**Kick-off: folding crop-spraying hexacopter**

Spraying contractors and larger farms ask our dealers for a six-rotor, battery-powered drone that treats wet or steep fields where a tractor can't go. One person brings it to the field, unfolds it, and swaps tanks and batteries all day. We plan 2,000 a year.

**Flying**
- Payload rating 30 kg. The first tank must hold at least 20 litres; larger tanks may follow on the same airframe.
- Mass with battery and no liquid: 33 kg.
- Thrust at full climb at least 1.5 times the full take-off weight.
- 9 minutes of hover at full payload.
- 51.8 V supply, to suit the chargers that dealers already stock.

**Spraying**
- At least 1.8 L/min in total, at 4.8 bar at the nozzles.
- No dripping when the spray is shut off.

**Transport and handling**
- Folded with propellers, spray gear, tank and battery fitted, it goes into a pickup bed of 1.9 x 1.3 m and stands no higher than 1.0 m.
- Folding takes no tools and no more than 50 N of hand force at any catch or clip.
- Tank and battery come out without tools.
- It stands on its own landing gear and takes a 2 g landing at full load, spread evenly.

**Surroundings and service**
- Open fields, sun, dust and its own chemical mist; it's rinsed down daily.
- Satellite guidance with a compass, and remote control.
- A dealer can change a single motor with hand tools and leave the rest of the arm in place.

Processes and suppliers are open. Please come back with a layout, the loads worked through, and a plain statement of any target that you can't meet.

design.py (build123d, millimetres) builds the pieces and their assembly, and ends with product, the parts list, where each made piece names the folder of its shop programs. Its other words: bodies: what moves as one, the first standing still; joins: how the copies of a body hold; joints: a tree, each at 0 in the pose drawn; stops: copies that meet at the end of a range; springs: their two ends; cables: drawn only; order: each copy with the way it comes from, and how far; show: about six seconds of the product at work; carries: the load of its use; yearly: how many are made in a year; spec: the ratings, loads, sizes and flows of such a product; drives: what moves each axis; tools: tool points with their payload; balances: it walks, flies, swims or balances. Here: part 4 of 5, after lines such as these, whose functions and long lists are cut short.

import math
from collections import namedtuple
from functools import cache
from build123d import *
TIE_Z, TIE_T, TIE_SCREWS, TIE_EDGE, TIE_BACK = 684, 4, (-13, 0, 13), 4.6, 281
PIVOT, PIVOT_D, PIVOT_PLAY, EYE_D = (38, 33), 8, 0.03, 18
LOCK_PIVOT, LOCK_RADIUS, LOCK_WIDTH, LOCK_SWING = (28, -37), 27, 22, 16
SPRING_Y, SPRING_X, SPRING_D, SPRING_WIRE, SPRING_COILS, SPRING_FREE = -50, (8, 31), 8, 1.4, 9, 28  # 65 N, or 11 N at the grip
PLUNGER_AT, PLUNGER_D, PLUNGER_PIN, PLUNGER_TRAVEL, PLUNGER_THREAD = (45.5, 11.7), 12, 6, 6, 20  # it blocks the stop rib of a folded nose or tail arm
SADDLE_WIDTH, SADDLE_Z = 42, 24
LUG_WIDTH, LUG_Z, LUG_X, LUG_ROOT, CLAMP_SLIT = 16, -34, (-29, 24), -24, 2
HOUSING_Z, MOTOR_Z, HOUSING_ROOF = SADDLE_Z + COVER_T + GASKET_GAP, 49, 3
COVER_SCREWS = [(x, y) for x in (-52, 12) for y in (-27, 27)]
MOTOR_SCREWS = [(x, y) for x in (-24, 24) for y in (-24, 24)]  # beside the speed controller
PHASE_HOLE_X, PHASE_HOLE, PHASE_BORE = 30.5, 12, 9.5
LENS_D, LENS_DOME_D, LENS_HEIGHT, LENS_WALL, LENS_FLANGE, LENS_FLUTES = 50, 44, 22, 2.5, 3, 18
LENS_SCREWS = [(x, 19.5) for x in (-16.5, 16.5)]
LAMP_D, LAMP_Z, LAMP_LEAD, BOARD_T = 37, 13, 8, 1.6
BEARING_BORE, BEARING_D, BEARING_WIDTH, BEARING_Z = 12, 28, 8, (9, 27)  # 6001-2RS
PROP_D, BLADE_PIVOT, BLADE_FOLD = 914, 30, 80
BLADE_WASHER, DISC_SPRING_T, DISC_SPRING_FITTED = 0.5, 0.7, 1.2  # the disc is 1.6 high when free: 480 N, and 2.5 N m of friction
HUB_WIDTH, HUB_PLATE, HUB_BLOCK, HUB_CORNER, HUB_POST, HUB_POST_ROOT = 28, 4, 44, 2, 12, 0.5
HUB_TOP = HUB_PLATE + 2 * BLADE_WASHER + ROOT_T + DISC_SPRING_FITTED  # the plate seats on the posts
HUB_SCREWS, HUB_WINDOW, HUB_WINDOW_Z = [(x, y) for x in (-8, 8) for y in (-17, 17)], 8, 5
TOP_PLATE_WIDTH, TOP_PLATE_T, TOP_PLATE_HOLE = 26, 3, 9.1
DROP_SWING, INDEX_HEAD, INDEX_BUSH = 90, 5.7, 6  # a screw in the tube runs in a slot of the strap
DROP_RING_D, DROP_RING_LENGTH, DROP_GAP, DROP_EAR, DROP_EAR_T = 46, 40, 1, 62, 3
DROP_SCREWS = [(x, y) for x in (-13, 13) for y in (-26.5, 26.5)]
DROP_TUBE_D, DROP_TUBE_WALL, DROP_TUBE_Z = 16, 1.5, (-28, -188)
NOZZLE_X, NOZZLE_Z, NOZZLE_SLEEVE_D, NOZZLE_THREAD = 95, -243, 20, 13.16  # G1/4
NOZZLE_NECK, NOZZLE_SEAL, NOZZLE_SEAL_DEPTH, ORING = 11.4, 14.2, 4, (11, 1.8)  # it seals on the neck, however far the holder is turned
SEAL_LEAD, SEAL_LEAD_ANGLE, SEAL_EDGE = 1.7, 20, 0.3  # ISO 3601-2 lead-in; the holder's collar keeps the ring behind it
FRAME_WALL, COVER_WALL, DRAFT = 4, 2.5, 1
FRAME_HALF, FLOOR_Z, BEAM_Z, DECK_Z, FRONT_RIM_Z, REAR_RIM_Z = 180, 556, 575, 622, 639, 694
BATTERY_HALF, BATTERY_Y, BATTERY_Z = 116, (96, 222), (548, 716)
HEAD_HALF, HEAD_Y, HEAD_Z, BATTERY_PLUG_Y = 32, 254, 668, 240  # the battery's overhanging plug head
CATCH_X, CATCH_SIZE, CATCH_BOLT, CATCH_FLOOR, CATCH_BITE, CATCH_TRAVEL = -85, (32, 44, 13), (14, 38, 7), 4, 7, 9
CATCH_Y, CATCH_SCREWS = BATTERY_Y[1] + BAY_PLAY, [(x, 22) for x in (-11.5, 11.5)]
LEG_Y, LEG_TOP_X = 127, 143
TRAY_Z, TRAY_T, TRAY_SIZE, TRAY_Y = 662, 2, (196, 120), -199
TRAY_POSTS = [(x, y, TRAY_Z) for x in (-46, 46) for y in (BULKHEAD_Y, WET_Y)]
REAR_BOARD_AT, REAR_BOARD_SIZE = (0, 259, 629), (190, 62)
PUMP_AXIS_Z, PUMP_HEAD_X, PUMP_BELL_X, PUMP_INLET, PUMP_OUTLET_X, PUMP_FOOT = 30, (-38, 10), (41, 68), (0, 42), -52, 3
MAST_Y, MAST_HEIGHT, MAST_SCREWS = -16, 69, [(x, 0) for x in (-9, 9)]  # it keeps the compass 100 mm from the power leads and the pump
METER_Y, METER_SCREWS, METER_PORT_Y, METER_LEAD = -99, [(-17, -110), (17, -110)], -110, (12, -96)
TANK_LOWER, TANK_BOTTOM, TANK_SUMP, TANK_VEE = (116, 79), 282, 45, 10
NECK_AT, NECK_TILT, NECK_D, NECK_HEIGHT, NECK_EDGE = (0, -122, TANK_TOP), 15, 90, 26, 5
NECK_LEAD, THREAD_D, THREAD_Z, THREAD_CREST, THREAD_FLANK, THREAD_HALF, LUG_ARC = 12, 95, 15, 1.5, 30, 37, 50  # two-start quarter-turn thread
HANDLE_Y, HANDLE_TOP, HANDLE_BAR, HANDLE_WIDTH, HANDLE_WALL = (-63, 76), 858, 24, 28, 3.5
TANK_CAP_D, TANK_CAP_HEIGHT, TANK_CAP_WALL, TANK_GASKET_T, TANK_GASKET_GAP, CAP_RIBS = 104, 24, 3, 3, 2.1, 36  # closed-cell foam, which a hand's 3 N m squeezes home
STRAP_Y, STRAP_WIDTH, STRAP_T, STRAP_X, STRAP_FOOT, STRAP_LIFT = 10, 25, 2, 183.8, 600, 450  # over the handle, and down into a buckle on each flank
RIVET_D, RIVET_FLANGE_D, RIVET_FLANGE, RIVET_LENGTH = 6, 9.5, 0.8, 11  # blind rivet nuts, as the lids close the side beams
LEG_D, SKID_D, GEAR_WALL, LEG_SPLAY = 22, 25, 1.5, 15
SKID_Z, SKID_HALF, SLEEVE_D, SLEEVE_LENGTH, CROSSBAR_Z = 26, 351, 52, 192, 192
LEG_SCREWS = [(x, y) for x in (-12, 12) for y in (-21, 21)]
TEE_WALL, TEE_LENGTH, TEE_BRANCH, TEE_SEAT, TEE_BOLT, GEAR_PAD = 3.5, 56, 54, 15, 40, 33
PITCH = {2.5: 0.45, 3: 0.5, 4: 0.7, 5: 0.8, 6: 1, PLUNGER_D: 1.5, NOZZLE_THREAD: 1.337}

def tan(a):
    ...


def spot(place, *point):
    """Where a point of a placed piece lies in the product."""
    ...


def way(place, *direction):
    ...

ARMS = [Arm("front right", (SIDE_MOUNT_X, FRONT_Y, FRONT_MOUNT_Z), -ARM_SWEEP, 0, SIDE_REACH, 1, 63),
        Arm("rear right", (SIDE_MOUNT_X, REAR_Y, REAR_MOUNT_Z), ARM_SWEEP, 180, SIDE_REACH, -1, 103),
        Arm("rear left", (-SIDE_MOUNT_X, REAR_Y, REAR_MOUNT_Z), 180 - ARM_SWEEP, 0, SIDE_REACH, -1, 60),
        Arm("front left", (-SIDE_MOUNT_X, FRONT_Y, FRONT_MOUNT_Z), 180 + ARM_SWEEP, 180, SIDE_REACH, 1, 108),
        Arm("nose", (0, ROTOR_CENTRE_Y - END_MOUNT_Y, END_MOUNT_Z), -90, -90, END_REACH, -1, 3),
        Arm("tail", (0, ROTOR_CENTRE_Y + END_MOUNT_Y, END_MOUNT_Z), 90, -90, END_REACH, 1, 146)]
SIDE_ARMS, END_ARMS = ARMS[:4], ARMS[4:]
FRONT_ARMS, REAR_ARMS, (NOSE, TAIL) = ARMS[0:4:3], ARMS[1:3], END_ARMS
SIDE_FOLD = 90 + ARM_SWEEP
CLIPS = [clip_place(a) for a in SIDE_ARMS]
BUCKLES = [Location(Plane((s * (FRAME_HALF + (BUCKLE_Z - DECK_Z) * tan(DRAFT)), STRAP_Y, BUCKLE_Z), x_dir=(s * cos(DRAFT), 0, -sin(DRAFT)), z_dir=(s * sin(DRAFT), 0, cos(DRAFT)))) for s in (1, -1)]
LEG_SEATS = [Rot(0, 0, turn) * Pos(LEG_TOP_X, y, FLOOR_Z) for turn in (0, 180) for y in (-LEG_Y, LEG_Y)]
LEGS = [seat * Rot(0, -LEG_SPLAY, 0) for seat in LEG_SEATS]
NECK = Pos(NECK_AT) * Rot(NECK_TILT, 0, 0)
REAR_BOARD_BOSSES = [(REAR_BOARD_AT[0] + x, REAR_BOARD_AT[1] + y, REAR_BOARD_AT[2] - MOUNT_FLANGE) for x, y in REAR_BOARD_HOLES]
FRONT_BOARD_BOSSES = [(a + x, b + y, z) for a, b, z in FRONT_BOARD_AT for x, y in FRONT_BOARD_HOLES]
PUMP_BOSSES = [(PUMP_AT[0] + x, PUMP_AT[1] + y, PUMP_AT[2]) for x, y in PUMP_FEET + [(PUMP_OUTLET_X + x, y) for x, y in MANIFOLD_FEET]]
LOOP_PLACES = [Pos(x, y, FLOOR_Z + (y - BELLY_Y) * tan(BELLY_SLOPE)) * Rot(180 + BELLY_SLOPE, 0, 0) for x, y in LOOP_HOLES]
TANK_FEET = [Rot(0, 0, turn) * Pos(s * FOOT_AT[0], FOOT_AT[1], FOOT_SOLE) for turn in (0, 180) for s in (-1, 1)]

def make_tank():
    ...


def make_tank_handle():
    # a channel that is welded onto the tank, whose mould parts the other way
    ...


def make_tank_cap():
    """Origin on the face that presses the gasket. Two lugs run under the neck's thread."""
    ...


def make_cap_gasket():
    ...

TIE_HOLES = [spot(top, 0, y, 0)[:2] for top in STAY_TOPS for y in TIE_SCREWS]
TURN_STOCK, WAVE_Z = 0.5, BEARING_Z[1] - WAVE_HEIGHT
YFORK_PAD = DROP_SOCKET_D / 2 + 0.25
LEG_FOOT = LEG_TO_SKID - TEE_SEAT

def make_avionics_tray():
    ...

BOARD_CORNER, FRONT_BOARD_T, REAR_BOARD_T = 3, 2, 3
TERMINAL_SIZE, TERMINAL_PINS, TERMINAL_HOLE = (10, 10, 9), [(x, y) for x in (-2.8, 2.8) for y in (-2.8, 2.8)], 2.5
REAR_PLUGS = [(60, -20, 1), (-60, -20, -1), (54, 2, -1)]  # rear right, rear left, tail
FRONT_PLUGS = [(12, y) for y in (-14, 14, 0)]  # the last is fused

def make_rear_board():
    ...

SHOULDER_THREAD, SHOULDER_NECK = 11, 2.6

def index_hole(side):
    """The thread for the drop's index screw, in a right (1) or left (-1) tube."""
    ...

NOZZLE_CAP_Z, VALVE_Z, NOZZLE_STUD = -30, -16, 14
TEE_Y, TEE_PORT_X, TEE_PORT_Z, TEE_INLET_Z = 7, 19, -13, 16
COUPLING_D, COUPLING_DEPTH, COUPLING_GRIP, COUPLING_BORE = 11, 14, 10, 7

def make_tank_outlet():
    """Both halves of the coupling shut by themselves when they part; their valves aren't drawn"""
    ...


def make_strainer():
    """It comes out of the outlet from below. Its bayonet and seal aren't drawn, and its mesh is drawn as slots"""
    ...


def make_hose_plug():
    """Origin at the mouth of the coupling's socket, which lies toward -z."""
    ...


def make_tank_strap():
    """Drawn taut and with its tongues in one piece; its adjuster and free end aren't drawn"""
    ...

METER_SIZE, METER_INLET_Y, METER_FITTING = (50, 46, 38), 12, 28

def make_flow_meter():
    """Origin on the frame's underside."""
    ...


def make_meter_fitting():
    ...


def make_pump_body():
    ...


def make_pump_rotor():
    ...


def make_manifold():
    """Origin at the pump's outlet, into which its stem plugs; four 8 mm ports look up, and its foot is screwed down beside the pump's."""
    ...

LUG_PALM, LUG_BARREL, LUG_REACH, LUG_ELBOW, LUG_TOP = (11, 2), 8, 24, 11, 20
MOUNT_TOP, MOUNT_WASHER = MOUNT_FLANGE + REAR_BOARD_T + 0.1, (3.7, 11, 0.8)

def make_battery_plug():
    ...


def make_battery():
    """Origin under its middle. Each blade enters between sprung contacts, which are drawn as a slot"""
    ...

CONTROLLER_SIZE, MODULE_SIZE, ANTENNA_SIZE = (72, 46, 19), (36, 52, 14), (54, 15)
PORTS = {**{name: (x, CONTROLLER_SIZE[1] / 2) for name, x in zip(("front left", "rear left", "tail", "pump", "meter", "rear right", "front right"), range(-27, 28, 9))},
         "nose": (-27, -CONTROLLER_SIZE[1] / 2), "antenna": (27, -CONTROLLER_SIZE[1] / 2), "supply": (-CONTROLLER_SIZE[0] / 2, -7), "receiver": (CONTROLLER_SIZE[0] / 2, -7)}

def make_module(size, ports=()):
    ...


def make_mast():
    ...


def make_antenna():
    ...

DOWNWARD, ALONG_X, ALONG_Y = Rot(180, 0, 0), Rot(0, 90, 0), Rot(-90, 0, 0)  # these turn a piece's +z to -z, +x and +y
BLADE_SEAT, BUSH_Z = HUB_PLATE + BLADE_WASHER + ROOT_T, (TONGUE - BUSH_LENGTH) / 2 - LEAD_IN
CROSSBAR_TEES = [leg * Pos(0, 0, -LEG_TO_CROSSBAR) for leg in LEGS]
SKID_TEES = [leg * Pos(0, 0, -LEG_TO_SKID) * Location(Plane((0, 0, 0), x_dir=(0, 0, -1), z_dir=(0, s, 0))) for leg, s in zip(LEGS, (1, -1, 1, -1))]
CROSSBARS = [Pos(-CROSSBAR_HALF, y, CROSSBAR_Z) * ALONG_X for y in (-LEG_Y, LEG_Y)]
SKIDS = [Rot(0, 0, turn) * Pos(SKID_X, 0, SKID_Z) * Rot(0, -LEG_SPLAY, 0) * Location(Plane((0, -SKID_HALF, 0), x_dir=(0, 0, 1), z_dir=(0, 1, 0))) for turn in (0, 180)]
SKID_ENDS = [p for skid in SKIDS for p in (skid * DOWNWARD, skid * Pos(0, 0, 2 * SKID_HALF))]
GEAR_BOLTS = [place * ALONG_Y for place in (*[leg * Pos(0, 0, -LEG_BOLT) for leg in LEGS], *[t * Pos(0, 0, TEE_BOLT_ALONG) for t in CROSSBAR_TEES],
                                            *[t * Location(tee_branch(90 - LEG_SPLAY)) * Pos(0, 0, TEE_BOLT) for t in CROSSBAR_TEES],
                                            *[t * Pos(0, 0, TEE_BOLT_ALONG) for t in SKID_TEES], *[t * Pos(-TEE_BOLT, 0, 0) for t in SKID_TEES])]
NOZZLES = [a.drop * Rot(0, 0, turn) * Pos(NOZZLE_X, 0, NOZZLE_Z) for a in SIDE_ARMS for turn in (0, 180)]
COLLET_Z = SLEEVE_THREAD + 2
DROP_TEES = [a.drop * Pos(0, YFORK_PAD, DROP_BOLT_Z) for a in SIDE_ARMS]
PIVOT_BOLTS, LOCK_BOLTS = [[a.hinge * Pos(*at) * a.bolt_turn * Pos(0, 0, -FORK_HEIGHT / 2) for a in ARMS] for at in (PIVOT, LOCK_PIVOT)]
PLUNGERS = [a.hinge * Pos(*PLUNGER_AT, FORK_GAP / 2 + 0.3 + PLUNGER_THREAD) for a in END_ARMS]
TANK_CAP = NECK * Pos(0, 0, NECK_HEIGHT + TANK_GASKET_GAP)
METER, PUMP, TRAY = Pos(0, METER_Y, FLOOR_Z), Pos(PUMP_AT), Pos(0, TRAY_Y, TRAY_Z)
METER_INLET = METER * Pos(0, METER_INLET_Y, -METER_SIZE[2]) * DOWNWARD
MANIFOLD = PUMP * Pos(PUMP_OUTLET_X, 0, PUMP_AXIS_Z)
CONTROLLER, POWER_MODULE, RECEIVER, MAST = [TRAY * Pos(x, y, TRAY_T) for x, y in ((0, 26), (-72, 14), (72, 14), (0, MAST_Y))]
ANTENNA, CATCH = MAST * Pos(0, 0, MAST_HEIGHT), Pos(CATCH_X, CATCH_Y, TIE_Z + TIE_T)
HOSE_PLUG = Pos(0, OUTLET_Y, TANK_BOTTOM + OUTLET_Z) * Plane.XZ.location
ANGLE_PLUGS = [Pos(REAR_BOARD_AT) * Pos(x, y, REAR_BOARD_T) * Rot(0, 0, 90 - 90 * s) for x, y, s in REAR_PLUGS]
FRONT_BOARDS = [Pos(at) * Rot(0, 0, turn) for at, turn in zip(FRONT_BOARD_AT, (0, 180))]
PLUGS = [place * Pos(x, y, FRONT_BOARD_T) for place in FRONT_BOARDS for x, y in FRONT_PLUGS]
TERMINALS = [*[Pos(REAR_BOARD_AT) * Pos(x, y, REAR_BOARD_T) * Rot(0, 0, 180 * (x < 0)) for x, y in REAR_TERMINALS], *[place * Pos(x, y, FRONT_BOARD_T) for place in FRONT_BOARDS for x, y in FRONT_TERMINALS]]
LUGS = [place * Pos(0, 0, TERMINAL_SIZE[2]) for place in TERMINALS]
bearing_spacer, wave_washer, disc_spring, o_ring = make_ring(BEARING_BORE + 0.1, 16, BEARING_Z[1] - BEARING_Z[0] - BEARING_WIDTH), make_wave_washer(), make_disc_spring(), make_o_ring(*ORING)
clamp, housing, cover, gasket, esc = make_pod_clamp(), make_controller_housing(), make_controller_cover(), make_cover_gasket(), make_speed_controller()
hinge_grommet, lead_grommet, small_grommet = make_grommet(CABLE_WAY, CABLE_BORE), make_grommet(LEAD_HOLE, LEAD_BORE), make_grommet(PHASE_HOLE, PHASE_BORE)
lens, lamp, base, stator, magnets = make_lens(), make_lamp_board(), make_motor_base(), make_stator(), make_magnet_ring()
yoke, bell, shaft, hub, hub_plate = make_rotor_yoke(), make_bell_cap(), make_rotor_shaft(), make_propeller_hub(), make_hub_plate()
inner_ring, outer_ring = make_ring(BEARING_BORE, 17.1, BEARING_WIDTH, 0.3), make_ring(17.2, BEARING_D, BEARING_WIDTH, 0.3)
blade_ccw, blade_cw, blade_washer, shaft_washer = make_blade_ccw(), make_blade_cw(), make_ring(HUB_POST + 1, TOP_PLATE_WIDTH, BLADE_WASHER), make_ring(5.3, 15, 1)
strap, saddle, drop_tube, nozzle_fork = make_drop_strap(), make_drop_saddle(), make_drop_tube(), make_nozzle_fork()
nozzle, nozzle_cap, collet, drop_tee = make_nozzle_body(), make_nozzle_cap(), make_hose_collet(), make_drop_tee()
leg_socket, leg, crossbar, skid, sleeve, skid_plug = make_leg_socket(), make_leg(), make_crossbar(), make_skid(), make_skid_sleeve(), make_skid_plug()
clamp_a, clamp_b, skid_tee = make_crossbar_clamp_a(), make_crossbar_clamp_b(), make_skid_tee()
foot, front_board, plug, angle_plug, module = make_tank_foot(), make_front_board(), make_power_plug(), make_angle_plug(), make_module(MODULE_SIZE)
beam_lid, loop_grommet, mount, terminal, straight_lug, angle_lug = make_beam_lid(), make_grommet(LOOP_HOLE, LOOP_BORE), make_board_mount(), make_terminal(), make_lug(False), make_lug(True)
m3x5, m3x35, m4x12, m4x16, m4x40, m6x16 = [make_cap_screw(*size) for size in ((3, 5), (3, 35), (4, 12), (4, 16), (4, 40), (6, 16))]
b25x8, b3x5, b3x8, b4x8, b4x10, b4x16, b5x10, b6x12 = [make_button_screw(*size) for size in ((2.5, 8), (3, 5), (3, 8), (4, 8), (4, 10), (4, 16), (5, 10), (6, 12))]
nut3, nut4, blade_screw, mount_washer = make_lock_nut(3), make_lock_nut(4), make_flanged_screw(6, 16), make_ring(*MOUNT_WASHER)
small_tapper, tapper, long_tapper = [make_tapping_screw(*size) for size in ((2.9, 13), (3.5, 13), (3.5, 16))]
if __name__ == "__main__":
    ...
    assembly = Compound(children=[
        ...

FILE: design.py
        *[a.pod * Pos(x, y, SADDLE_Z) * DOWNWARD * b3x8 for a in ARMS for x, y in COVER_SCREWS],  # Cover screw
        *[a.pod * esc for a in ARMS],  # Speed controller
        *[a.lens * lens for a in ARMS],  # Lens
        *[a.lens * Pos(0, 0, LAMP_Z) * lamp for a in ARMS],  # Lamp board
        *[a.lens * Pos(x, y, LENS_FLANGE) * b25x8 for a in ARMS for x, y in LENS_SCREWS],  # Lens screw
        *[a.motor * base for a in ARMS],  # Motor base
        *[a.motor * Pos(x, y, -HOUSING_ROOF) * DOWNWARD * m4x12 for a in ARMS for x, y in MOTOR_SCREWS],  # Motor screw
        *[a.motor * Pos(PHASE_HOLE_X, 0, -HOUSING_ROOF) * DOWNWARD * small_grommet for a in ARMS],  # Phase grommet
        *[a.motor * stator for a in ARMS],  # Stator
        *[a.motor * Pos(0, 0, z) * outer_ring for a in ARMS for z in BEARING_Z],  # Bearing outer ring
        *[a.rotor * Pos(0, 0, z) * inner_ring for a in ARMS for z in BEARING_Z],  # Bearing inner ring
        *[a.rotor * Pos(0, 0, BEARING_Z[0] + BEARING_WIDTH) * bearing_spacer for a in ARMS],  # Bearing spacer
        *[a.motor * Pos(0, 0, WAVE_Z) * wave_washer for a in ARMS],  # Wave washer
        *[a.rotor * magnets for a in ARMS],  # Magnet ring
        *[a.rotor * yoke for a in ARMS],  # Rotor yoke
        *[a.rotor * bell for a in ARMS],  # Bell cap
        *[a.rotor * shaft for a in ARMS],  # Rotor shaft
        *[a.rotor * Pos(0, 0, BEARING_Z[0] - 1) * shaft_washer for a in ARMS],  # Shaft washer
        *[a.rotor * Pos(0, 0, BEARING_Z[0] - 1) * DOWNWARD * b5x10 for a in ARMS],  # Shaft screw
        *[a.hub * hub for a in ARMS],  # Propeller hub
        *[a.hub * Pos(x, y, HUB_WINDOW_Z) * m4x12 for a in ARMS for x, y in HUB_SCREWS],  # Hub screw
        *[a.hub * Pos(s * BLADE_PIVOT, 0, z) * blade_washer for a in ARMS for z in (HUB_PLATE, BLADE_SEAT) for s in (1, -1)],  # Blade washer
        *[place * blade_ccw for a in ARMS if a.hand > 0 for place in a.blades],  # Blade CCW
        *[place * blade_cw for a in ARMS if a.hand < 0 for place in a.blades],  # Blade CW
        *[a.hub * Pos(s * BLADE_PIVOT, 0, BLADE_SEAT + BLADE_WASHER) * disc_spring for a in ARMS for s in (1, -1)],  # Disc spring
        *[a.hub * Pos(0, 0, HUB_TOP) * hub_plate for a in ARMS],  # Hub plate
        *[a.hub * Pos(s * BLADE_PIVOT, 0, HUB_TOP + TOP_PLATE_T) * blade_screw for a in ARMS for s in (1, -1)],  # Blade screw
        *[a.index * m3x5 for a in SIDE_ARMS],  # Index screw
        *[a.hose_exit * small_grommet for a in SIDE_ARMS],  # Hose grommet
        *[a.drop * saddle for a in SIDE_ARMS],  # Drop saddle
        *[a.drop * strap for a in SIDE_ARMS],  # Drop strap

        *[a.drop * Pos(x, y, DROP_GAP / 2 + DROP_EAR_T) * small_tapper for a in SIDE_ARMS for x, y in DROP_SCREWS],  # Strap screw
        *[a.drop * Pos(0, 0, DROP_TUBE_Z[1]) * drop_tube for a in SIDE_ARMS],  # Drop tube
        *[a.drop * nozzle_fork for a in SIDE_ARMS],  # Nozzle fork
        *[place * drop_tee for place in DROP_TEES],  # Drop tee
        *[place * Pos(0, TEE_Y, 0) * ALONG_Y * m3x35 for place in DROP_TEES],  # Drop bolt
        *[place * Pos(0, -2 * YFORK_PAD, 0) * ALONG_Y * DOWNWARD * nut3 for place in DROP_TEES],  # Drop nut
        *[place * nozzle for place in NOZZLES],  # Nozzle body
        *[place * Pos(0, 0, (SEAL_LEAD + NOZZLE_SEAL_DEPTH) / 2) * o_ring for place in NOZZLES],  # Nozzle seal
        *[place * nozzle_cap for place in NOZZLES],  # Nozzle cap
        *[place * Pos(0, 0, COLLET_Z) * collet for place in NOZZLES],  # Hose collet
        *[place * leg_socket for place in LEGS],  # Leg socket
        *[seat * Pos(x, y, FRAME_WALL) * b4x10 for seat in LEG_SEATS for x, y in LEG_SCREWS],  # Leg screw
        *[place * Pos(0, 0, -LEG_FOOT) * leg for place in LEGS],  # Leg
        *[place * clamp_a for place in CROSSBAR_TEES],  # Crossbar clamp A
        *[place * clamp_b for place in CROSSBAR_TEES],  # Crossbar clamp B
        *[place * crossbar for place in CROSSBARS],  # Crossbar
        *[place * skid_tee for place in SKID_TEES],  # Skid tee
        *[place * skid for place in SKIDS],  # Skid
        *[place * Pos(0, 0, -SLEEVE_LENGTH) * sleeve for place in SKID_ENDS],  # Skid sleeve
        *[place * skid_plug for place in SKID_ENDS],  # Skid plug
        *[place * Pos(0, 0, GEAR_PAD / 2) * m4x40 for place in GEAR_BOLTS],  # Gear bolt
        *[place * DOWNWARD * Pos(0, 0, GEAR_PAD / 2) * nut4 for place in GEAR_BOLTS],  # Gear nut
        Location() * make_tank(),  # Tank-1
        Location() * make_tank_handle(),  # Tank handle-1
        *[place * foot for place in TANK_FEET],  # Tank foot
        Pos(0, 0, TANK_BOTTOM) * make_tank_outlet(),  # Tank outlet-1
        Pos(0, 0, TANK_BOTTOM) * make_strainer(),  # Strainer-1
        HOSE_PLUG * make_hose_plug(),  # Hose plug-1
        TANK_CAP * make_tank_cap(),  # Tank cap-1
        TANK_CAP * Pos(0, 0, -TANK_GASKET_T) * make_cap_gasket(),  # Cap gasket-1
        Location() * make_tank_strap(),  # Tank strap-1
        METER * make_flow_meter(),  # Flow meter-1
        METER_INLET * make_meter_fitting(),  # Meter fitting-1
        *[Pos(x, y, FLOOR_Z + FRAME_WALL) * b4x10 for x, y in METER_SCREWS],  # Meter screw
        PUMP * make_pump_body(),  # Pump body-1
        PUMP * make_pump_rotor(),  # Pump rotor-1
        MANIFOLD * make_manifold(),  # Manifold-1
        *[Pos(x, y, z + PUMP_FOOT) * tapper for x, y, z in PUMP_BOSSES],  # Pump screw
        Pos(REAR_BOARD_AT) * make_rear_board(),  # Rear board-1
        *[place * front_board for place in FRONT_BOARDS],  # Front board
        *[Pos(x, y, z + FRONT_BOARD_T) * tapper for x, y, z in FRONT_BOARD_BOSSES],  # Board screw
        *[Pos(at) * mount for at in REAR_BOARD_BOSSES],  # Board mount
        *[Pos(x, y, z + MOUNT_TOP) * mount_washer for x, y, z in REAR_BOARD_BOSSES],  # Mount washer
        *[Pos(x, y, z + MOUNT_TOP + MOUNT_WASHER[2]) * long_tapper for x, y, z in REAR_BOARD_BOSSES],  # Mount screw
        *[place * terminal for place in TERMINALS],  # Terminal
        *[place * straight_lug for place in LUGS[:4]],  # Straight lug
        *[place * angle_lug for place in LUGS[4:]],  # Angle lug
        *[place * Pos(0, 0, LUG_PALM[1]) * b5x10 for place in LUGS],  # Terminal screw
        *[place * plug for place in PLUGS],  # Power plug
        *[place * angle_plug for place in ANGLE_PLUGS],  # Angle plug
        Pos(0, BATTERY_PLUG_Y, REAR_BOARD_AT[2] + REAR_BOARD_T) * make_battery_plug(),  # Battery plug-1
        Pos(0, sum(BATTERY_Y) / 2, BATTERY_Z[0]) * make_battery(),  # Battery-1
        TRAY * make_avionics_tray(),  # Avionics tray-1
        *[Pos(x, y, z + TRAY_T) * tapper for x, y, z in TRAY_POSTS],  # Tray screw
        CONTROLLER * make_module(CONTROLLER_SIZE, PORTS.values()),  # Flight controller-1
        POWER_MODULE * module,  # Power module-1
        RECEIVER * module,  # Receiver-1
        MAST * make_mast(),  # Antenna mast-1
        *[MAST * Pos(x, y, -TRAY_T) * DOWNWARD * b3x8 for x, y in MAST_SCREWS],  # Mast screw
        ANTENNA * make_antenna(),  # Satellite antenna-1
    ])


# ---------------------------------------------------------------- product
def made(material, finish, **more):
    return dict(material=material, finish=finish, **more)


def unit(name, material, finish, grams, **more):
    return dict(bought=name, material=material, finish=finish, grams=grams, **more)


def thread(male, d, pitch, start, end):
    return {"male": male, "d": d, "pitch": pitch, "from": list(start), "to": list(end)}


BLACK, BLACK_METAL, SILVER, ORANGE, WHITE = "#1d1f22 plastic", "#1d1f22 paint", "#c9cccf paint", "#f5821f plastic", "#f1f0ea plastic"
MOTOR, PUMP_UNIT = "outrunner motor set 9416, 100 rpm/V, 14S, 120 A: wound stator and magnet ring", "brushless motor 14S 60 W with driver and diaphragm pump head, 2 L/min at 4.8 bar, with a bypass valve that opens at 6 bar"
PLUNGER_UNIT = "index plunger M12x1.5, pin 6, travel 6, with rest position"
OUTLET_UNIT = "spin-weld tank outlet with removable 50 mesh strainer, and latching dry-break coupling for 10 mm hose, both halves valved, FKM seals"
CATCH_UNIT = "spring slam latch with finger knob, bolt 14 x 7, travel 9, 10 N spring, holds 600 N"
STRAP_UNIT = "25 mm polyester strap with slide adjuster and two push-button buckles with ears for M4, holds 1000 N at each end, opens at 30 N"
NOZZLE_UNIT = "anti-drip nozzle holder on an adjustable G1/4 stud with lock nut, with quarter-turn cap and ceramic fan tip 110-005"  # 0.25 L/min at 4.8 bar, so 2 L/min from all eight
MADE = {
    "Centre frame": made("PA6-GF30", BLACK), "Beam lid": made("PA6-GF30", BLACK), "Hood": made("ASA", ORANGE), "Battery surround": made("ASA", ORANGE), "Stow clip": made("TPU", BLACK),  # Shore 64 D
    "Side stay": made("aluminium 6061-T6", "aluminium"), "Tail stay": made("aluminium 6061-T6", "aluminium"), "Tie plate": made("aluminium 6061-T6", "aluminium"),
    "Hinge fork": made("aluminium 6061-T6", BLACK_METAL), "End fork": made("aluminium 6061-T6", BLACK_METAL), "Backing plate": made("aluminium 6061-T6", "aluminium"), "Arm socket": made("aluminium A380", BLACK_METAL),
    "Lock handle": made("aluminium 6061-T6", BLACK_METAL), "Lock sleeve": made("aluminium 6061-T6", "aluminium"), "Lock spring": made("stainless steel 304", "stainless steel"),
    "Pod clamp": made("aluminium 6061-T6", "aluminium"), "Controller cover": made("aluminium 5052-H32", "aluminium"), "Cover gasket": made("rubber EPDM", "black rubber"),
    "Controller housing": made("aluminium A380", SILVER), "Lens": made("PC", "clear"), "Lamp board": made("FR4", "white"),
    "Motor base": made("aluminium A380", SILVER), "Rotor yoke": made("mild steel S235", BLACK_METAL), "Bell cap": made("aluminium A380", SILVER),
    "Rotor shaft": made("stainless steel 420", "stainless steel"), "Propeller hub": made("aluminium 7075-T6", "aluminium"), "Hub plate": made("aluminium 7075-T6", "aluminium"),
    "Blade CCW": made("PA6-GF30", "#3a3d44 plastic"), "Blade CW": made("PA6-GF30", "#3a3d44 plastic"),
    "Drop saddle": made("PA6-GF30", BLACK), "Drop strap": made("PA6-GF30", BLACK), "Drop tube": made("aluminium 6061-T6", BLACK_METAL), "Nozzle fork": made("PA6-GF30", BLACK),
    "Leg socket": made("aluminium A380", BLACK_METAL), "Leg": made("aluminium 6061-T6", BLACK_METAL), "Crossbar": made("aluminium 6061-T6", BLACK_METAL),
    "Skid": made("aluminium 6061-T6", BLACK_METAL), "Crossbar clamp A": made("PA6-GF30", BLACK), "Crossbar clamp B": made("PA6-GF30", BLACK),
    "Skid tee": made("PA6-GF30", BLACK), "Skid sleeve": made("foam", "black rubber"),
    "Tank": made("HDPE", WHITE), "Tank cap": made("PP", BLACK),
    "Cap gasket": made("foam", "#e8702a plastic"), "Tank foot": made("HDPE", BLACK), "Tank handle": made("HDPE", WHITE),
    "Rear board": made("FR4", "black"), "Front board": made("FR4", "black"), "Avionics tray": made("aluminium 5052-H32", "aluminium"),
}
STANDARD = {
    "Shell screw": "TAPPING 3.5x13", "Pump screw": "TAPPING 3.5x13", "Board screw": "TAPPING 3.5x13", "Tray screw": "TAPPING 3.5x13", "Strap screw": "TAPPING 2.9x13",
    "Mount screw": "TAPPING 3.5x16", "Terminal screw": "ISO7380 M5x10", "Catch screw": "ISO7380 M4x10", "Mast screw": "ISO7380 M3x8",
    "Clip screw": "ISO7380 M4x16", "Buckle screw": "ISO7380 M4x16", "Clip nut": "ISO10511 M4", "Fork screw": "ISO4762 M6x16", "Fork dowel": "ISO2338 5x16", "Plunger nut": "ISO4035 M12x1.5",
    "Stay screw": "ISO7380 M6x12", "Tie screw": "ISO7380 M4x10", "Socket screw": "ISO7380 M4x8", "Index screw": "ISO4762 M3x5", "Key screw": "ISO7380 M3x5", "Pinch screw": "ISO4762 M4x16", "Saddle screw": "ISO7380 M4x8",
    "Cover screw": "ISO7380 M3x8", "Lens screw": "ISO7380 M2.5x8", "Motor screw": "ISO4762 M4x12", "Shaft screw": "ISO7380 M5x10", "Hub screw": "ISO4762 M4x12",
    "Drop bolt": "ISO4762 M3x35", "Drop nut": "ISO10511 M3", "Leg screw": "ISO7380 M4x10", "Meter screw": "ISO7380 M4x10",
    "Gear bolt": "ISO4762 M4x40", "Gear nut": "ISO10511 M4", "Bearing outer ring": "BEARING 6001", "Bearing inner ring": "BEARING 6001",
}
G14 = NOZZLE_THREAD, PITCH[NOZZLE_THREAD]
UNITS = {
    **{name: unit("shoulder screw 8 x 70, M6, ISO 7379, 12.9, zinc flake", "alloy steel 12.9", "zinc steel", 35, threads=[thread(True, 6, 1, (0, 0, -SHOULDER_NECK), (0, 0, -SHOULDER_THREAD))]) for name in ("Pivot bolt", "Lock screw")},
    **{name: unit("serrated flange nut M6, class 8, zinc plated, DIN 6923", "steel, class 8", "zinc steel", 3.8, threads=[thread(False, 6, 1, (0, 0, 0), (0, 0, 6))]) for name in ("Pivot nut", "Lock nut")},
    "Pivot bush": unit("wrapped composite bush 8 x 10 x 12", "mild steel strip with sintered bronze and PTFE lining", "tin-plated steel", 2.54),
    "Plunger body": unit(PLUNGER_UNIT, "zinc steel", "zinc steel", 16, threads=[thread(True, PLUNGER_D, PITCH[PLUNGER_D], (0, 0, -1), (0, 0, -PLUNGER_THREAD))]),
    "Plunger pin": unit(PLUNGER_UNIT, "steel pin, blackened, with a pa6 knob", BLACK, 16),
    **{f"{name} arm tube": unit(f"roll-wrapped carbon tube 40 x 36, cut to 766, drilled and slotted, with M3 bush, {name.lower()}", "carbon fibre", "#26282c plastic", 282,
                                threads=[thread(False, 3, 0.5, hole.at, hole.at + hole.along * INDEX_BUSH)]) for name, hole in (("Right", index_hole(1)), ("Left", index_hole(-1)))},
    "End arm tube": unit("roll-wrapped carbon tube 40 x 36, cut to 540, drilled and slotted", "carbon fibre", "#26282c plastic", 198),
    "Wave washer": unit("wave spring washer for bearing 6001, 27.6 x 23 x 0.3, 40 N", "spring steel", "bright steel", 0.431, flexible=True),
    "Bearing spacer": unit("ground distance sleeve 12.1 x 16 x 10, stainless", "stainless steel", "stainless steel", 6.8),
    "Blade washer": unit("shim ring 13 x 26 x 0.5, stainless", "stainless steel", "stainless steel", 1.6),
    "Disc spring": unit("disc spring DIN 2093 C, 25 x 12.2 x 0.7, 600 N, stainless", "stainless spring steel", "stainless steel", 2.05, flexible=True),
    "Blade screw": unit("flanged button head screw M6 x 16, ISO 7380-2, 10.9, zinc flake", "alloy steel 10.9", "zinc steel", 5.4, threads=[thread(True, 6, 1, (0, 0, 0), (0, 0, -16))]),
    "Shaft washer": unit("large washer ISO7093 M5, 15 x 1, stainless", "stainless steel", "stainless steel", 1.2),
    # The leads are sealed into the lead and phase grommets with putty that stays soft
    "Lead grommet": unit("flanged rubber grommet for a 23 mm hole, bore 20, 6 long, slit", "rubber EPDM", "black rubber", 1.1),
    **{name: unit("flanged rubber grommet for a 27 mm hole, bore 23, 6 long", "rubber EPDM", "black rubber", 1.8) for name in ("Hinge grommet", "Inner grommet")},
    **{name: unit("flanged rubber grommet for a 12 mm hole, bore 9.5, 6 long", "rubber EPDM", "black rubber", 0.5) for name in ("Phase grommet", "Hose grommet")},
    "Loop grommet": unit("flanged rubber grommet for a 16 mm hole, bore 13, 6 long", "rubber EPDM", "black rubber", 0.8),
    "Stator": unit(MOTOR, "laminated silicon steel and copper", "copper", 540),
    "Magnet ring": unit(MOTOR, "neodymium magnets", "nickel", 88),
    "Speed controller": unit("potted speed controller 14S 150 A, sensorless, supply current limited to 90 A, 4 mm phase sockets and 5 V output", "epoxy and aluminium", BLACK, 125),
    "Nozzle seal": {"bought": "ORING 11x1.8", "material": "rubber FKM", "finish": "black rubber"},
    "Drop tee": unit("push-in tee 8 to 2 x 6 with mounting eye", "PBT", BLACK, 9),
    "Nozzle body": unit(NOZZLE_UNIT, "nylon", BLACK, 26, threads=[thread(True, *G14, (0, 0, NOZZLE_SEAL_DEPTH + 0.7), (0, 0, NOZZLE_STUD))]),
    "Nozzle cap": unit(NOZZLE_UNIT, "acetal", "#12a36c plastic", 8),
    "Hose collet": unit("push-in fitting G1/4 with inner hexagon and seal, 6 mm hose, 10 bar", "acetal", "#2f55d4 plastic", 2, threads=[thread(True, *G14, (0, 0, -2), (0, 0, -15))]),
    "Skid plug": unit("tube end plug or cap, plug for tube dia. 25 x 1-2.5", "polyethylene", BLACK, 2.9),
    "Tank outlet": unit(OUTLET_UNIT, "HDPE", BLACK, 28), "Strainer": unit(OUTLET_UNIT, "polypropylene with stainless mesh", BLACK, 6), "Hose plug": unit(OUTLET_UNIT, "polypropylene", BLACK, 4),
    "Tank strap": unit(STRAP_UNIT, "polyester webbing with steel tongues", BLACK, 45), "Tank buckle": unit(STRAP_UNIT, "nylon and steel", BLACK, 30),
    "Buckle nut": unit("blind rivet nut M4 for a 6 mm hole in a 4 mm wall, stainless", "stainless steel", "stainless steel", 1.7, threads=[thread(False, 4, 0.7, (0, 0, -RIVET_LENGTH / 2), (0, 0, -RIVET_LENGTH))]),
    "Flow meter": unit("turbine flow meter 5 V, 0.5 to 8 L/min", "nylon", BLACK, 85,
                       threads=[*[thread(False, 4, 0.7, (x, y - METER_Y, 0), (x, y - METER_Y, -10)) for x, y in METER_SCREWS],
                                thread(False, *G14, (0, METER_INLET_Y, -METER_SIZE[2]), (0, METER_INLET_Y, 9 - METER_SIZE[2]))]),
    "Meter fitting": unit("push-in fitting G1/4, 10 mm hose, straight, 10 bar", "brass", "brass", 26, threads=[thread(True, *G14, (0, 0, 0), (0, 0, -7))]),
    "Pump body": unit(PUMP_UNIT, "nylon and aluminium", BLACK, 310),
    "Pump rotor": unit(PUMP_UNIT, "steel", "blackened steel", 80),
    "Manifold": unit("plug-in manifold 10 to 4 x 8 mm hose, with mounting foot, 10 bar", "PBT", BLACK, 31),
    # Each socket and the plug on its lead are drawn as one piece
    "Power plug": unit("XT90 keyed board socket with its plug, 45 A, 90 A peak", "nylon and brass", "#e6b422 plastic", 15),
    "Angle plug": unit("XT90 keyed right-angle board socket with its plug, 45 A, 90 A peak", "nylon and brass", "#e6b422 plastic", 17),
    "Battery plug": unit("anti-spark blade connector with potted foot, 2 x 4 blades, 400 A, 600 A peak", "nylon and copper", "#e6b422 plastic", 62),
    "Terminal": unit("solder-in screw terminal M5, 10 x 10 x 9, four pins, 190 A", "brass, tin plated", "tin-plated steel", 6.6, threads=[thread(False, 5, 0.8, (0, 0, TERMINAL_SIZE[2]), (0, 0, 0))]),
    "Straight lug": unit("tubular cable lug 16 mm2, M5, straight", "copper, tin plated", "tin-plated steel", 6),
    "Angle lug": unit("tubular cable lug 16 mm2, M5, 90 degrees", "copper, tin plated", "tin-plated steel", 7.5),
    "Board mount": unit("flanged rubber bush with steel sleeve, for an 8 mm hole in 3 mm sheet, gives 1 mm", "rubber EPDM", "black rubber", 0.7),
    "Mount washer": unit("large washer ISO7093 M3.5, 11 x 0.8, stainless", "stainless steel", "stainless steel", 0.53),
    "Catch body": unit(CATCH_UNIT, "glass-filled nylon with brass inserts", BLACK, 22, threads=[thread(False, 4, 0.7, (x, y, 0), (x, y, 9)) for x, y in CATCH_SCREWS]),
    "Catch bolt": unit(CATCH_UNIT, "aluminium", BLACK_METAL, 12),
    "Antenna mast": unit("antenna mast, 69 high, with foot and plate", "aluminium", BLACK_METAL, 22, threads=[thread(False, 3, 0.5, (x, y, 0), (x, y, 6)) for x, y in MAST_SCREWS]),
    "Battery": unit("lithium-polymer battery pack 14S 51.8 V 28 Ah, 25 C, with protection board, fuse and thermistor", "pouch cells in a case", "#34373c plastic", 8500),
    "Flight controller": unit("flight controller 5 V, two processors, three inertial units", "aluminium", BLACK_METAL, 87),
    "Power module": unit("power module, 14S to 5 V 3 A, fused", "aluminium", BLACK_METAL, 41),
    "Receiver": unit("radio receiver 2.4 GHz with telemetry, 5 V", "ABS", BLACK, 25),
    "Satellite antenna": unit("satellite receiver with compass, 5 V", "ABS", BLACK, 45),
}
PIECES = {**{name: dict(folder=name.lower().replace(" ", "_"), **piece) for name, piece in MADE.items()},
          **{name: {"bought": f"{size} stainless" if size.startswith(("ISO", "TAPPING")) else size} for name, size in STANDARD.items()}, **UNITS}


UPWARD = [0, 0, 1]


def one(name, k=0):
    return f"{name}-{k + 1}"


def some(name, k, count):
    """The copies that belong to arm, leg or board k, which has count of them."""
    return [one(name, k * count + i) for i in range(count)]


def tube_of(k):
    return one(("Right arm tube", "Left arm tube", "End arm tube")[k // 2], k % 2)


def fork_of(k):
    return one("Hinge fork", k) if k < len(SIDE_ARMS) else one("End fork", k - len(SIDE_ARMS))


def blades_of(k):
    hand = ARMS[k].hand
    return some("Blade CCW" if hand > 0 else "Blade CW", [a.hand for a in ARMS[:k]].count(hand), 2)


def kit(k, counts):
    return [copy for name, count in counts.items() for copy in some(name, k, count)]


ARM_KIT = {"Arm socket": 1, "Pivot bush": 2, "Socket screw": 2, "Pod clamp": 1, "Pinch screw": 2, "Key screw": 1, "Controller cover": 1, "Saddle screw": 4, "Cover gasket": 1, "Controller housing": 1,
           "Cover screw": 4, "Speed controller": 1, "Lens": 1, "Lamp board": 1, "Lens screw": 2, "Motor base": 1, "Motor screw": 4, "Stator": 1, "Bearing outer ring": 2,
           "Wave washer": 1, "Lead grommet": 1, "Phase grommet": 1}
ROTOR_KIT = {"Bell cap": 1, "Bearing inner ring": 2, "Bearing spacer": 1, "Magnet ring": 1, "Rotor yoke": 1, "Rotor shaft": 1, "Shaft washer": 1, "Shaft screw": 1, "Propeller hub": 1, "Hub screw": 4,
             "Blade washer": 4, "Disc spring": 2, "Hub plate": 1, "Blade screw": 2}
DROP_KIT = {"Drop saddle": 1, "Drop strap": 1, "Strap screw": 4, "Drop tube": 1, "Nozzle fork": 1, "Drop tee": 1, "Drop bolt": 1, "Drop nut": 1, "Nozzle body": 2, "Nozzle seal": 2, "Nozzle cap": 2, "Hose collet": 2}


# ---------------------------------------------------------------- bodies and joints
def end_fold(a):
    """The angle at which the pod clamp of the nose or tail arm meets its crossbar, by the flat behind its lug."""
    x, y, _ = spot(a.hinge.inverse(), 0, math.copysign(LEG_Y, a.mount[1]), CROSSBAR_Z)
    reach = Vector(x, y) - Vector(PIVOT)
    return round(math.degrees(math.atan2(reach.Y, reach.X) + math.asin((PIVOT[1] + LUG_ROOT - LEG_D / 2) / reach.length)) - 0.005, 2)


FOLD, CAP_TURN = {a: SIDE_FOLD if a in SIDE_ARMS else end_fold(a) for a in ARMS}, 90
COUPLING_PULL = COUPLING_DEPTH + 1
BODIES = {"frame": ["Centre frame-1"], "tank": ["Tank-1", "Tank handle-1", "Tank outlet-1", "Strainer-1", *some("Tank foot", 0, 4)], "tank cap": ["Tank cap-1", "Cap gasket-1"],
          "hose plug": ["Hose plug-1"], "tank strap": ["Tank strap-1"], "battery": ["Battery-1"], "battery catch": ["Catch bolt-1"], "pump rotor": ["Pump rotor-1"]}
JOINTS = [dict(name="tank lift", type="slide", on="frame", moves="tank", at=[0, 0, DECK_Z], axis=UPWARD, range=[0, 440], loose=True, after={"hose coupling": COUPLING_PULL, "tank strap": STRAP_LIFT}),  # it has play in the opening, and the strap holds it down
          dict(name="tank strap", type="slide", on="tank", moves="tank strap", at=[0, STRAP_Y, HANDLE_TOP], axis=UPWARD, range=[0, STRAP_LIFT], loose=True),  # it lies over the handle, and the buckles hold its tongues
          dict(name="hose coupling", type="slide", on="tank", moves="hose plug", at=spot(HOSE_PLUG, 0, 0, 0), axis=way(HOSE_PLUG, 0, 0, 1), range=[0, COUPLING_PULL], comes_out=True,
               holds_by=["Tank outlet-1", "Hose plug-1"]),
          dict(name="tank cap", type="screw", on="tank", moves="tank cap", at=spot(TANK_CAP, 0, 0, 0), axis=way(NECK, 0, 0, 1), pitch=NECK_LEAD, range=[0, CAP_TURN], comes_out=True),
          dict(name="battery catch", type="slide", on="frame", moves="battery catch", at=spot(CATCH, 0, CATCH_SIZE[1] / 2, CATCH_FLOOR), axis=[0, 1, 0], range=[0, CATCH_TRAVEL],
               holds_by=["Catch body-1", "Catch bolt-1"]),
          dict(name="battery lift", type="slide", on="frame", moves="battery", at=[0, sum(BATTERY_Y) / 2, BATTERY_Z[0]], axis=UPWARD, range=[0, 190], comes_out=True, after={"battery catch": CATCH_TRAVEL},
               holds_by=["Catch bolt-1", "Battery-1"]),
          dict(name="pump", type="hinge", on="frame", moves="pump rotor", at=spot(PUMP, PUMP_BELL_X[0], 0, PUMP_AXIS_Z), axis=[1, 0, 0])]
DRIVES = [dict(joint="pump", by=["Pump body-1", "Pump rotor-1"], rated=0.15, peak=0.4, speed=18000)]
JOINS = [*[[foot, "Tank-1", "weld"] for foot in some("Tank foot", 0, 4)], ["Tank outlet-1", "Tank-1", "weld"], ["Tank handle-1", "Tank-1", "weld"], ["Cap gasket-1", "Tank cap-1", "press"],
         *[[lid, "Centre frame-1", "weld"] for lid in some("Beam lid", 0, 2)], *[[piece, "Centre frame-1", "press"] for piece in some("Loop grommet", 0, 2) + some("Buckle nut", 0, 4)],
         *[[f"{name}-1", "Avionics tray-1", "glue"] for name in ("Flight controller", "Power module", "Receiver")], ["Satellite antenna-1", "Antenna mast-1", "glue"],  # double-sided foam tape
         *[[plug, "Rear board-1", "solder"] for plug in ["Battery plug-1", *some("Angle plug", 0, len(REAR_PLUGS)), *some("Terminal", 0, 4)]],
         *[[mount, "Rear board-1", "press"] for mount in some("Board mount", 0, 4)], *[[terminal, one("Front board", i), "solder"] for i in range(2) for terminal in some("Terminal", 2 + i, 2)],
         *[[one("Power plug", i), one("Front board", i // len(FRONT_PLUGS)), "solder"] for i in range(2 * len(FRONT_PLUGS))],
         *[[one(name, i), one("Skid", i // 2), "press"] for name in ("Skid sleeve", "Skid plug") for i in range(4)]]
BACKINGS = ["Backing plate-1", "Side stay-1", "Side stay-2", "Backing plate-2", "Backing plate-3", "Tail stay-1"]  # arm by arm
JOINS += [[copy, host, "press"] for k, host in enumerate(BACKINGS) for copy in (one("Inner grommet", k), *some("Fork dowel", k, 2))]
LOCKED = [*[(some(name, k, count), one(host, k)) for k in range(len(ARMS)) for name, count, host in (
              ("Shaft screw", 1, "Rotor shaft"), ("Hub screw", 4, "Bell cap"), ("Blade screw", 2, "Propeller hub"), ("Motor screw", 4, "Motor base"),
              ("Cover screw", 4, "Controller housing"), ("Saddle screw", 4, "Pod clamp"), ("Pinch screw", 2, "Pod clamp"), ("Lens screw", 2, "Pod clamp"),
              ("Key screw", 1, "Pod clamp"), ("Socket screw", 2, "Arm socket"))],
          *[(some("Fork screw", k, 4), host) for k, host in enumerate(BACKINGS)], *[(some("Stay screw", i, 2), one("Side stay", i)) for i in range(2)],
          *[(some("Tie screw", i, len(TIE_SCREWS)), BACKINGS[k]) for i, k in enumerate((1, 2, 5))], *[(some("Leg screw", i, 4), one("Leg socket", i)) for i in range(4)],
          *[([one("Buckle screw", i)], one("Buckle nut", i)) for i in range(4)],
          *[([one("Index screw", k)], tube_of(k)) for k in range(len(SIDE_ARMS))], (some("Catch screw", 0, 2), "Catch body-1"), (some("Mast screw", 0, 2), "Antenna mast-1")]
JOINS += [[screw, host, "glue"] for screws, host in LOCKED for screw in screws]
STOPS = [dict(joint="battery lift", at=0, between=["Battery-1", "Centre frame-1"]), *[dict(joint="battery catch", at=end, between=["Catch bolt-1", "Catch body-1"]) for end in (0, CATCH_TRAVEL)]]
SPRINGS = []


def blades_stowed(a):
    """Both blades folded to one side, and turned along the arm: inward, but outward on the front arms, which the rear ones pass over."""
    heading = a.heading + (-90 if a in SIDE_ARMS and a not in REAR_ARMS else 90)
    return {f"{a.name} blade 1": BLADE_FOLD, f"{a.name} blade 2": -BLADE_FOLD, f"{a.name} rotor": (heading - a.parked + 180) % 360 - 180}


def before_folding(a):
    """What must have moved before this arm folds."""
    mate = {0: 1, 1: 0, 2: 3, 3: 2}.get(ARMS.index(a))
    pose = {f"{a.name} lock": -LOCK_SWING, **blades_stowed(a)}
    if a in SIDE_ARMS:  # the rear arms fold first, with their drops swung up, and the front arms pass under them
        rear = a if a in REAR_ARMS else ARMS[mate]
        pose |= {**blades_stowed(ARMS[mate]), **blades_stowed(END_ARMS[0]), **blades_stowed(END_ARMS[1]), f"{rear.name} drop": rear.side * DROP_SWING}
        if a is not rear:
            pose |= {f"{rear.name} lock": -LOCK_SWING, f"{rear.name} fold": SIDE_FOLD}
    return pose


for k, a in enumerate(ARMS):
    arm, lock, rotor, fold = [f"{a.name} {word}" for word in ("arm", "lock", "rotor", "fold")]
    (socket, handle, hub), fork = [one(name, k) for name in ("Arm socket", "Lock handle", "Propeller hub")], fork_of(k)
    BODIES |= {arm: [tube_of(k), *kit(k, ARM_KIT)], lock: [handle, one("Lock sleeve", k)], rotor: kit(k, ROTOR_KIT)}
    rest = [tube_of(k), one("Stow clip", k)] if a in SIDE_ARMS else [one("Pod clamp", k), one("Crossbar", k - len(SIDE_ARMS))]
    JOINTS += [dict(name=lock, type="hinge", on="frame", moves=lock, at=spot(a.hinge, *LOCK_PIVOT, 0), axis=way(a.hinge, 0, 0, 1), range=[-LOCK_SWING, 0]),
               # spread, the lock's hook wedges the arm against its stop; folded, its clip holds it, or its plunger keeps it at the crossbar
               dict(name=fold, type="hinge", on="frame", moves=arm, at=spot(a.hinge, *PIVOT, 0), axis=way(a.hinge, 0, 0, 1), range=[0, FOLD[a]], after=before_folding(a), holds_by=[handle, socket]),
               dict(name=rotor, type="hinge", on=arm, moves=rotor, at=spot(a.motor, 0, 0, BEARING_Z[1]), axis=way(a.motor, 0, 0, 1))]
    STOPS += [dict(joint=lock, at=0, between=[handle, socket]), dict(joint=lock, at=-LOCK_SWING, between=[handle, fork]), dict(joint=fold, at=0, between=[socket, fork]),
              dict(joint=fold, at=FOLD[a], between=rest)]
    SPRINGS.append({"copy": one("Lock spring", k), "from": ["frame", spot(a.hinge, SPRING_X[0], SPRING_Y, 0)], "to": [lock, spot(a.hinge, SPRING_X[1], SPRING_Y, 0)]})
    DRIVES.append(dict(joint=rotor, by=[one("Stator", k), one("Magnet ring", k)], rated=5, peak=11, speed=31000))  # 0.095 N m/A; 100 rpm/V at 51.8 V
    for i, (blade, place) in enumerate(zip(blades_of(k), a.blades)):
        name = f"{a.name} blade {i + 1}"
        BODIES[name] = [blade]
        JOINTS.append(dict(name=name, type="hinge", on=rotor, moves=name, at=spot(place, 0, 0, 0), axis=way(place, 0, 0, 1), range=[-BLADE_FOLD, BLADE_FOLD], holds_by=[one("Blade washer", 4 * k + 2 + i), blade]))
        STOPS += [dict(joint=name, at=end, between=[blade, hub]) for end in (-BLADE_FOLD, BLADE_FOLD)]
    JOINS += [[one(piece, k), one(host, k), how] for piece, host, how in (("Stator", "Motor base", "glue"), ("Magnet ring", "Rotor yoke", "glue"), ("Rotor yoke", "Bell cap", "glue"),
              ("Rotor shaft", "Bell cap", "press"), ("Speed controller", "Controller housing", "glue"), ("Lamp board", "Lens", "glue"),
              ("Lead grommet", "Pod clamp", "press"), ("Phase grommet", "Controller housing", "press"), ("Lock sleeve", "Lock handle", "press"))]
    JOINS += [[tube_of(k), socket, "glue"], [one("Pod clamp", k), tube_of(k), "clamp"], [one("Hinge grommet", k), fork, "press"], [one("Bearing outer ring", 2 * k), one("Motor base", k), "press"],
              *[[ring, one("Rotor shaft", k), "press"] for ring in some("Bearing inner ring", k, 2)], *[[bush, socket, "press"] for bush in some("Pivot bush", k, 2)]]
    if a in END_ARMS:
        i, plunger = END_ARMS.index(a), f"{a.name} plunger"
        BODIES[plunger] = [one("Plunger pin", i)]
        JOINTS.append(dict(name=plunger, type="slide", on="frame", moves=plunger, at=spot(PLUNGERS[i], 0, 0, 0), axis=way(PLUNGERS[i], 0, 0, -1), range=[0, PLUNGER_TRAVEL],
                           after={**before_folding(a), fold: FOLD[a]}, holds_by=[one("Plunger body", i), one("Plunger pin", i)]))
    if a in SIDE_ARMS:
        drop, saddle, index = f"{a.name} drop", one("Drop saddle", k), one("Index screw", k)
        BODIES |= {arm: [*BODIES[arm], index, one("Hose grommet", k)], drop: kit(k, DROP_KIT)}
        JOINS += [[one("Drop tube", k), saddle, "glue"], [one("Hose grommet", k), tube_of(k), "press"]]
        JOINTS.append(dict(name=drop, type="hinge", on=arm, moves=drop, at=spot(a.drop, 0, 0, 0), axis=way(a.drop, 1, 0, 0), range=sorted([0, a.side * DROP_SWING]), holds_by=[saddle, tube_of(k)]))
        STOPS += [dict(joint=drop, at=end, between=[one("Drop strap", k), index]) for end in (0, a.side * DROP_SWING)]


# ---------------------------------------------------------------- order of assembly
def put(copies, direction=None, travel=0):
    step = {"put": [copies] if isinstance(copies, str) else copies}
    return step | {"from": direction, "travel": travel} if direction else step


def lowered(copies, direction, travel):
    """Comes down into the frame, and then goes to its place."""
    return put(copies) | {"path": [[travel * v for v in direction], [0, 0, 200]]}


def group(name, steps, *how):
    return [{"group": name, "steps": steps}, put("@" + name, *how)]


def axes(place):
    """+x, -x, +y, -y, +z and -z of a place."""
    return [way(place, *[s * (i == j) for j in range(3)]) for i in range(3) for s in (1, -1)]


def bolted(bolt, nut, place, length):
    return [put(bolt, way(place, 0, 0, 1), length + 5), put(nut, way(place, 0, 0, -1), 15)]


def gear_bolt(row, leg):
    i = 4 * row + leg
    return bolted(one("Gear bolt", i), one("Gear nut", i), GEAR_BOLTS[i], 40)


def trestle(bar, legs):
    steps = [put(one("Crossbar", bar))]
    for i in legs:
        side_a, side_b, up, down = axes(LEGS[i])[2:]
        steps += [put(one("Crossbar clamp A", i), side_a, 20), put(one("Leg", i), side_b, 30), put(one("Crossbar clamp B", i), side_b, 20), *gear_bolt(2, i), *gear_bolt(1, i),
                  put(one("Leg socket", i), up, 60), *gear_bolt(0, i), put(one("Skid tee", i), down, 45), *gear_bolt(4, i)]
    return steps


def gear_order():
    steps = [*group("front trestle", trestle(0, (0, 3))), put(some("Skid", 0, 2), [0, 1, 0], 270), *group("rear trestle", trestle(1, (1, 2)), [0, 1, 0], 270)]
    for i, end in enumerate(SKID_ENDS):
        steps += [*gear_bolt(3, i), put(one("Skid sleeve", i), way(end, 0, 0, 1), 200), put(one("Skid plug", i), way(end, 0, 0, 1), 20)]
    return steps


def pod_order(k, a):
    out, _, _, _, up, down = axes(a.pod)
    lower, upper = [put([one("Bearing outer ring", 2 * k + i), one("Bearing inner ring", 2 * k + i)], down, 28) for i in range(2)]
    bell = [put(one("Bell cap", k)), put(one("Rotor shaft", k), up, 40), upper, put(one("Bearing spacer", k), down, 22), put(one("Rotor yoke", k), down, 10), put(one("Magnet ring", k), down, 25)]
    motor = [put(one("Motor base", k)), put(one("Stator", k), up, 30), put(one("Wave washer", k), up, 15), *group(f"{a.name} bell", bell, up, 35), lower, put(one("Shaft washer", k), down, 15),
             put(one("Shaft screw", k), down, 25), put(one("Controller housing", k), down, 20), put(some("Motor screw", k, 4), down, 35),
             put(one("Phase grommet", k), down, 30), put(one("Speed controller", k), down, 35), put(one("Cover gasket", k), down, 5)]
    lamp = [put(one("Lens", k)), put(one("Lamp board", k), way(a.pod, -1, 0, 0), 20)]
    return [put(one("Pod clamp", k)), put(one("Controller cover", k), up, 10), put(some("Saddle screw", k, 4), up, 15), put(one("Lead grommet", k), up, 10),
            *group(f"{a.name} motor", motor, up, 10), put(some("Cover screw", k, 4), down, 65), *group(f"{a.name} lamp", lamp, out, 15), put(some("Lens screw", k, 2), out, 30)]

def drop_order(k, a):
    _, _, side, other, up, down = axes(a.drop)
    return [put(one("Nozzle fork", k)), put(some("Hose collet", k, 2), up, 70), put(some("Nozzle seal", k, 2), down, 5), put(some("Nozzle body", k, 2), down, 15),
            put(some("Nozzle cap", k, 2), down, 10), put(one("Drop tube", k), up, 45),
            put(one("Drop tee", k), side, 15), put(one("Drop bolt", k), side, 40), put(one("Drop nut", k), other, 10), put(one("Drop saddle", k), up, 50)]


def arm_order(k, a):
    out, inward, fold_side, _, over, under = axes(a.hinge)
    _, _, side, _, up, down = axes(a.pod)
    arm = [put(one("Arm socket", k)), *[put(bush, end, 15) for bush, end in zip(some("Pivot bush", k, 2), (under, over))], put(tube_of(k), out, 80),
           *[put(screw, end, 12) for screw, end in zip(some("Socket screw", k, 2), (over, under))]]
    if a in SIDE_ARMS:
        arm += [put(one("Hose grommet", k), way(a.hose_exit, 0, 0, 1), 10), *group(f"{a.name} spray drop", drop_order(k, a), down, 30), put(one("Drop strap", k), up, 30),
                put(one("Index screw", k), way(a.index, 0, 0, 1), 10), put(some("Strap screw", k, 4), up, 30)]
    arm += [*group(f"{a.name} pod", pod_order(k, a), out, 100), put(one("Key screw", k), side, 25), put(some("Pinch screw", k, 2), side, 35)]
    built, fitted = group(f"whole {a.name} arm", arm)
    fitted["path"] = [[length * v for v in direction] for direction, length in ((fold_side, 7.5), (out, 110))]  # past the lock's hook
    fork = [put(fork_of(k)), put(one("Hinge grommet", k), out, 55), put(one("Lock spring", k), out, 60),
            *group(f"{a.name} handle", [put(one("Lock sleeve", k)), put(one("Lock handle", k), over, 45)], out, 60), *bolted(one("Lock screw", k), one("Lock nut", k), LOCK_BOLTS[k], 85)]
    if a in END_ARMS:
        i = END_ARMS.index(a)
        fork += group(f"{a.name} catch", [put([one("Plunger body", i), one("Plunger pin", i)]), put(one("Plunger nut", i), under, 15)], over, 15)
    stay = [put(some("Stay screw", REAR_ARMS.index(a), 2), out, 20)] if a in REAR_ARMS else []
    backing = {"group": f"{a.name} backing", "steps": [put(BACKINGS[k]), put(one("Inner grommet", k), inward, 10)]}
    return [backing, lowered("@" + backing["group"], inward, 2), put(some("Fork dowel", k, 2), out, 20), *stay, *group(f"{a.name} hinge", fork, out, 100), put(some("Fork screw", k, 4), out, 70),
            built, fitted, *bolted(one("Pivot bolt", k), one("Pivot nut", k), PIVOT_BOLTS[k], 85)]


def propeller_order(k, a):
    up, washers = way(a.hub, 0, 0, 1), some("Blade washer", k, 4)
    return [put(one("Propeller hub", k), up, 10), put(some("Hub screw", k, 4), up, 25), put(washers[:2], up, 20), put(blades_of(k), up, 30), put(washers[2:], up, 10),
            put(some("Disc spring", k, 2), up, 10), put(one("Hub plate", k), up, 10), put(some("Blade screw", k, 2), up, 20)]


def inside_order():
    downward = [0, 0, -1]
    rear = [put("Rear board-1"), put(["Battery plug-1", *some("Angle plug", 0, len(REAR_PLUGS)), *some("Terminal", 0, 4)], UPWARD, 20), put(some("Board mount", 0, 4), downward, 10)]
    tray = [put("Avionics tray-1"), put("Antenna mast-1", UPWARD, 10), put(some("Mast screw", 0, 2), downward, 15)]
    tie = [put("Tie plate-1"), put(["Catch body-1", "Catch bolt-1"], UPWARD, 10), put(some("Catch screw", 0, 2), downward, 15)]
    steps = [put("Flow meter-1", downward, 60), put(some("Meter screw", 0, 2), UPWARD, 170), put("Meter fitting-1", downward, 15), put(some("Loop grommet", 0, 2), way(LOOP_PLACES[0], 0, 0, 1), 10),
             *group("pump", [put(["Pump body-1", "Pump rotor-1"]), put("Manifold-1", [-1, 0, 0], 20)], UPWARD, 150), put(some("Pump screw", 0, len(PUMP_BOSSES)), UPWARD, 150),
             *group("rear board", rear, UPWARD, 80), put(some("Mount washer", 0, 4), UPWARD, 80), put(some("Mount screw", 0, 4), UPWARD, 80)]
    for i in range(2):
        steps += group(f"front board {i + 1}", [put(one("Front board", i)), put([*some("Power plug", i, len(FRONT_PLUGS)), *some("Terminal", 2 + i, 2)], UPWARD, 10)], UPWARD, 150)
    return [*steps, put(some("Board screw", 0, len(FRONT_BOARD_BOSSES)), UPWARD, 150), put([*some("Straight lug", 0, 4), *some("Angle lug", 0, 4)], UPWARD, 150),
            put(some("Terminal screw", 0, len(TERMINALS)), UPWARD, 150), *group("tray", tray, UPWARD, 60), put(some("Tray screw", 0, 4), UPWARD, 100),
            put(["Flight controller-1", "Power module-1", "Receiver-1"], UPWARD, 90), put("Satellite antenna-1", UPWARD, 20), *group("tie", tie, UPWARD, 30), put(some("Tie screw", 0, len(TIE_HOLES)), UPWARD, 30)]


def clip_order(k, place):
    out, inward = axes(place)[:2]
    return [put(one("Stow clip", k), out, 20), put(some("Clip screw", k, 2), out, 100), *[lowered(nut, inward, 8) for nut in some("Clip nut", k, 2)[::-1]]]


def buckle_order(k, place):
    out = axes(place)[0]
    return [put(some("Buckle nut", k, 2), out, 15), put(one("Tank buckle", k), out, 20), put(some("Buckle screw", k, 2), out, 25)]


def tank_order():
    up = way(NECK, 0, 0, 1)
    return [put("Tank-1"), put("Tank handle-1", UPWARD, 20), put(["Tank outlet-1", *some("Tank foot", 0, 4)], [0, 0, -1], 60), put("Strainer-1", [0, 0, -1], 55),
            {"group": "lid", "steps": [put("Tank cap-1"), put("Cap gasket-1", way(NECK, 0, 0, -1), 25)]},
            put("@lid", up, 30) | {"turn": {"at": list(NECK_AT), "axis": up, "angle": CAP_TURN}}]


ORDER = [*group("landing gear", gear_order()), *group("frame", [put("Centre frame-1"), put(some("Beam lid", 0, 2), UPWARD, 90)], UPWARD, 30), put(some("Leg screw", 0, 16), UPWARD, 170),
         *[step for k, place in enumerate(CLIPS) for step in clip_order(k, place)],
         *[step for k, place in enumerate(BUCKLES) for step in buckle_order(k, place)],
         *[step for k, a in enumerate(ARMS) for step in arm_order(k, a)], *inside_order(), put(["Hood-1", "Battery surround-1"], UPWARD, 120), put(some("Shell screw", 0, 8), UPWARD, 130),
         *[step for k, a in enumerate(ARMS) for step in propeller_order(k, a)], put("Battery-1", UPWARD, 190) | {"aside": {"Catch bolt-1": [0, CATCH_TRAVEL, 0]}},
         *group("spray tank", tank_order(), UPWARD, 550), put("Hose plug-1", way(HOSE_PLUG, 0, 0, 1), 20), put("Tank strap-1", UPWARD, 300)]


# ---------------------------------------------------------------- leads and hoses inside the frame and arms
def on(body, place, *points):
    return [(body, Vector(spot(place, *p))) for p in points]


def in_frame(side, *points):
    """Points on the right of the frame, or their mirror images on the left."""
    return [("frame", Vector(side * x, y, z)) for x, y, z in points]


def rounded(d, corners):
    """Points and directions along the corners, each rounded to a little over three diameters where there is room."""
    ways = [(b - a).normalized() for (_, a), (_, b) in zip(corners, corners[1:])]
    lengths = [(b - a).length for (_, a), (_, b) in zip(corners, corners[1:])]
    turns = [0, *[u.get_angle(v) for u, v in zip(ways, ways[1:])], 0]
    wants = [3.3 * d * tan(turn / 2) for turn in turns]
    fits = [min(1, (length - 0.2) / (u + v + 1e-6)) for length, u, v in zip(lengths, wants, wants[1:])]
    through = [(*corners[0], ways[0])]
    for i, (body, corner) in enumerate(corners[1:-1], 1):
        u, v, lead = ways[i - 1], ways[i], wants[i] * min(fits[i - 1], fits[i])
        arc = [(corner - u * lead, u), (corner + (v - u).normalized() * lead * tan(turns[i] / 4), (u + v).normalized()), (corner + v * lead, v)] if turns[i] > 10 else [(corner, (u + v).normalized())]
        through += [(body, *point) for point in (arc if turns[i] > 50 or len(arc) == 1 else arc[::2])]
    return [*through, (*corners[-1], ways[-1])]
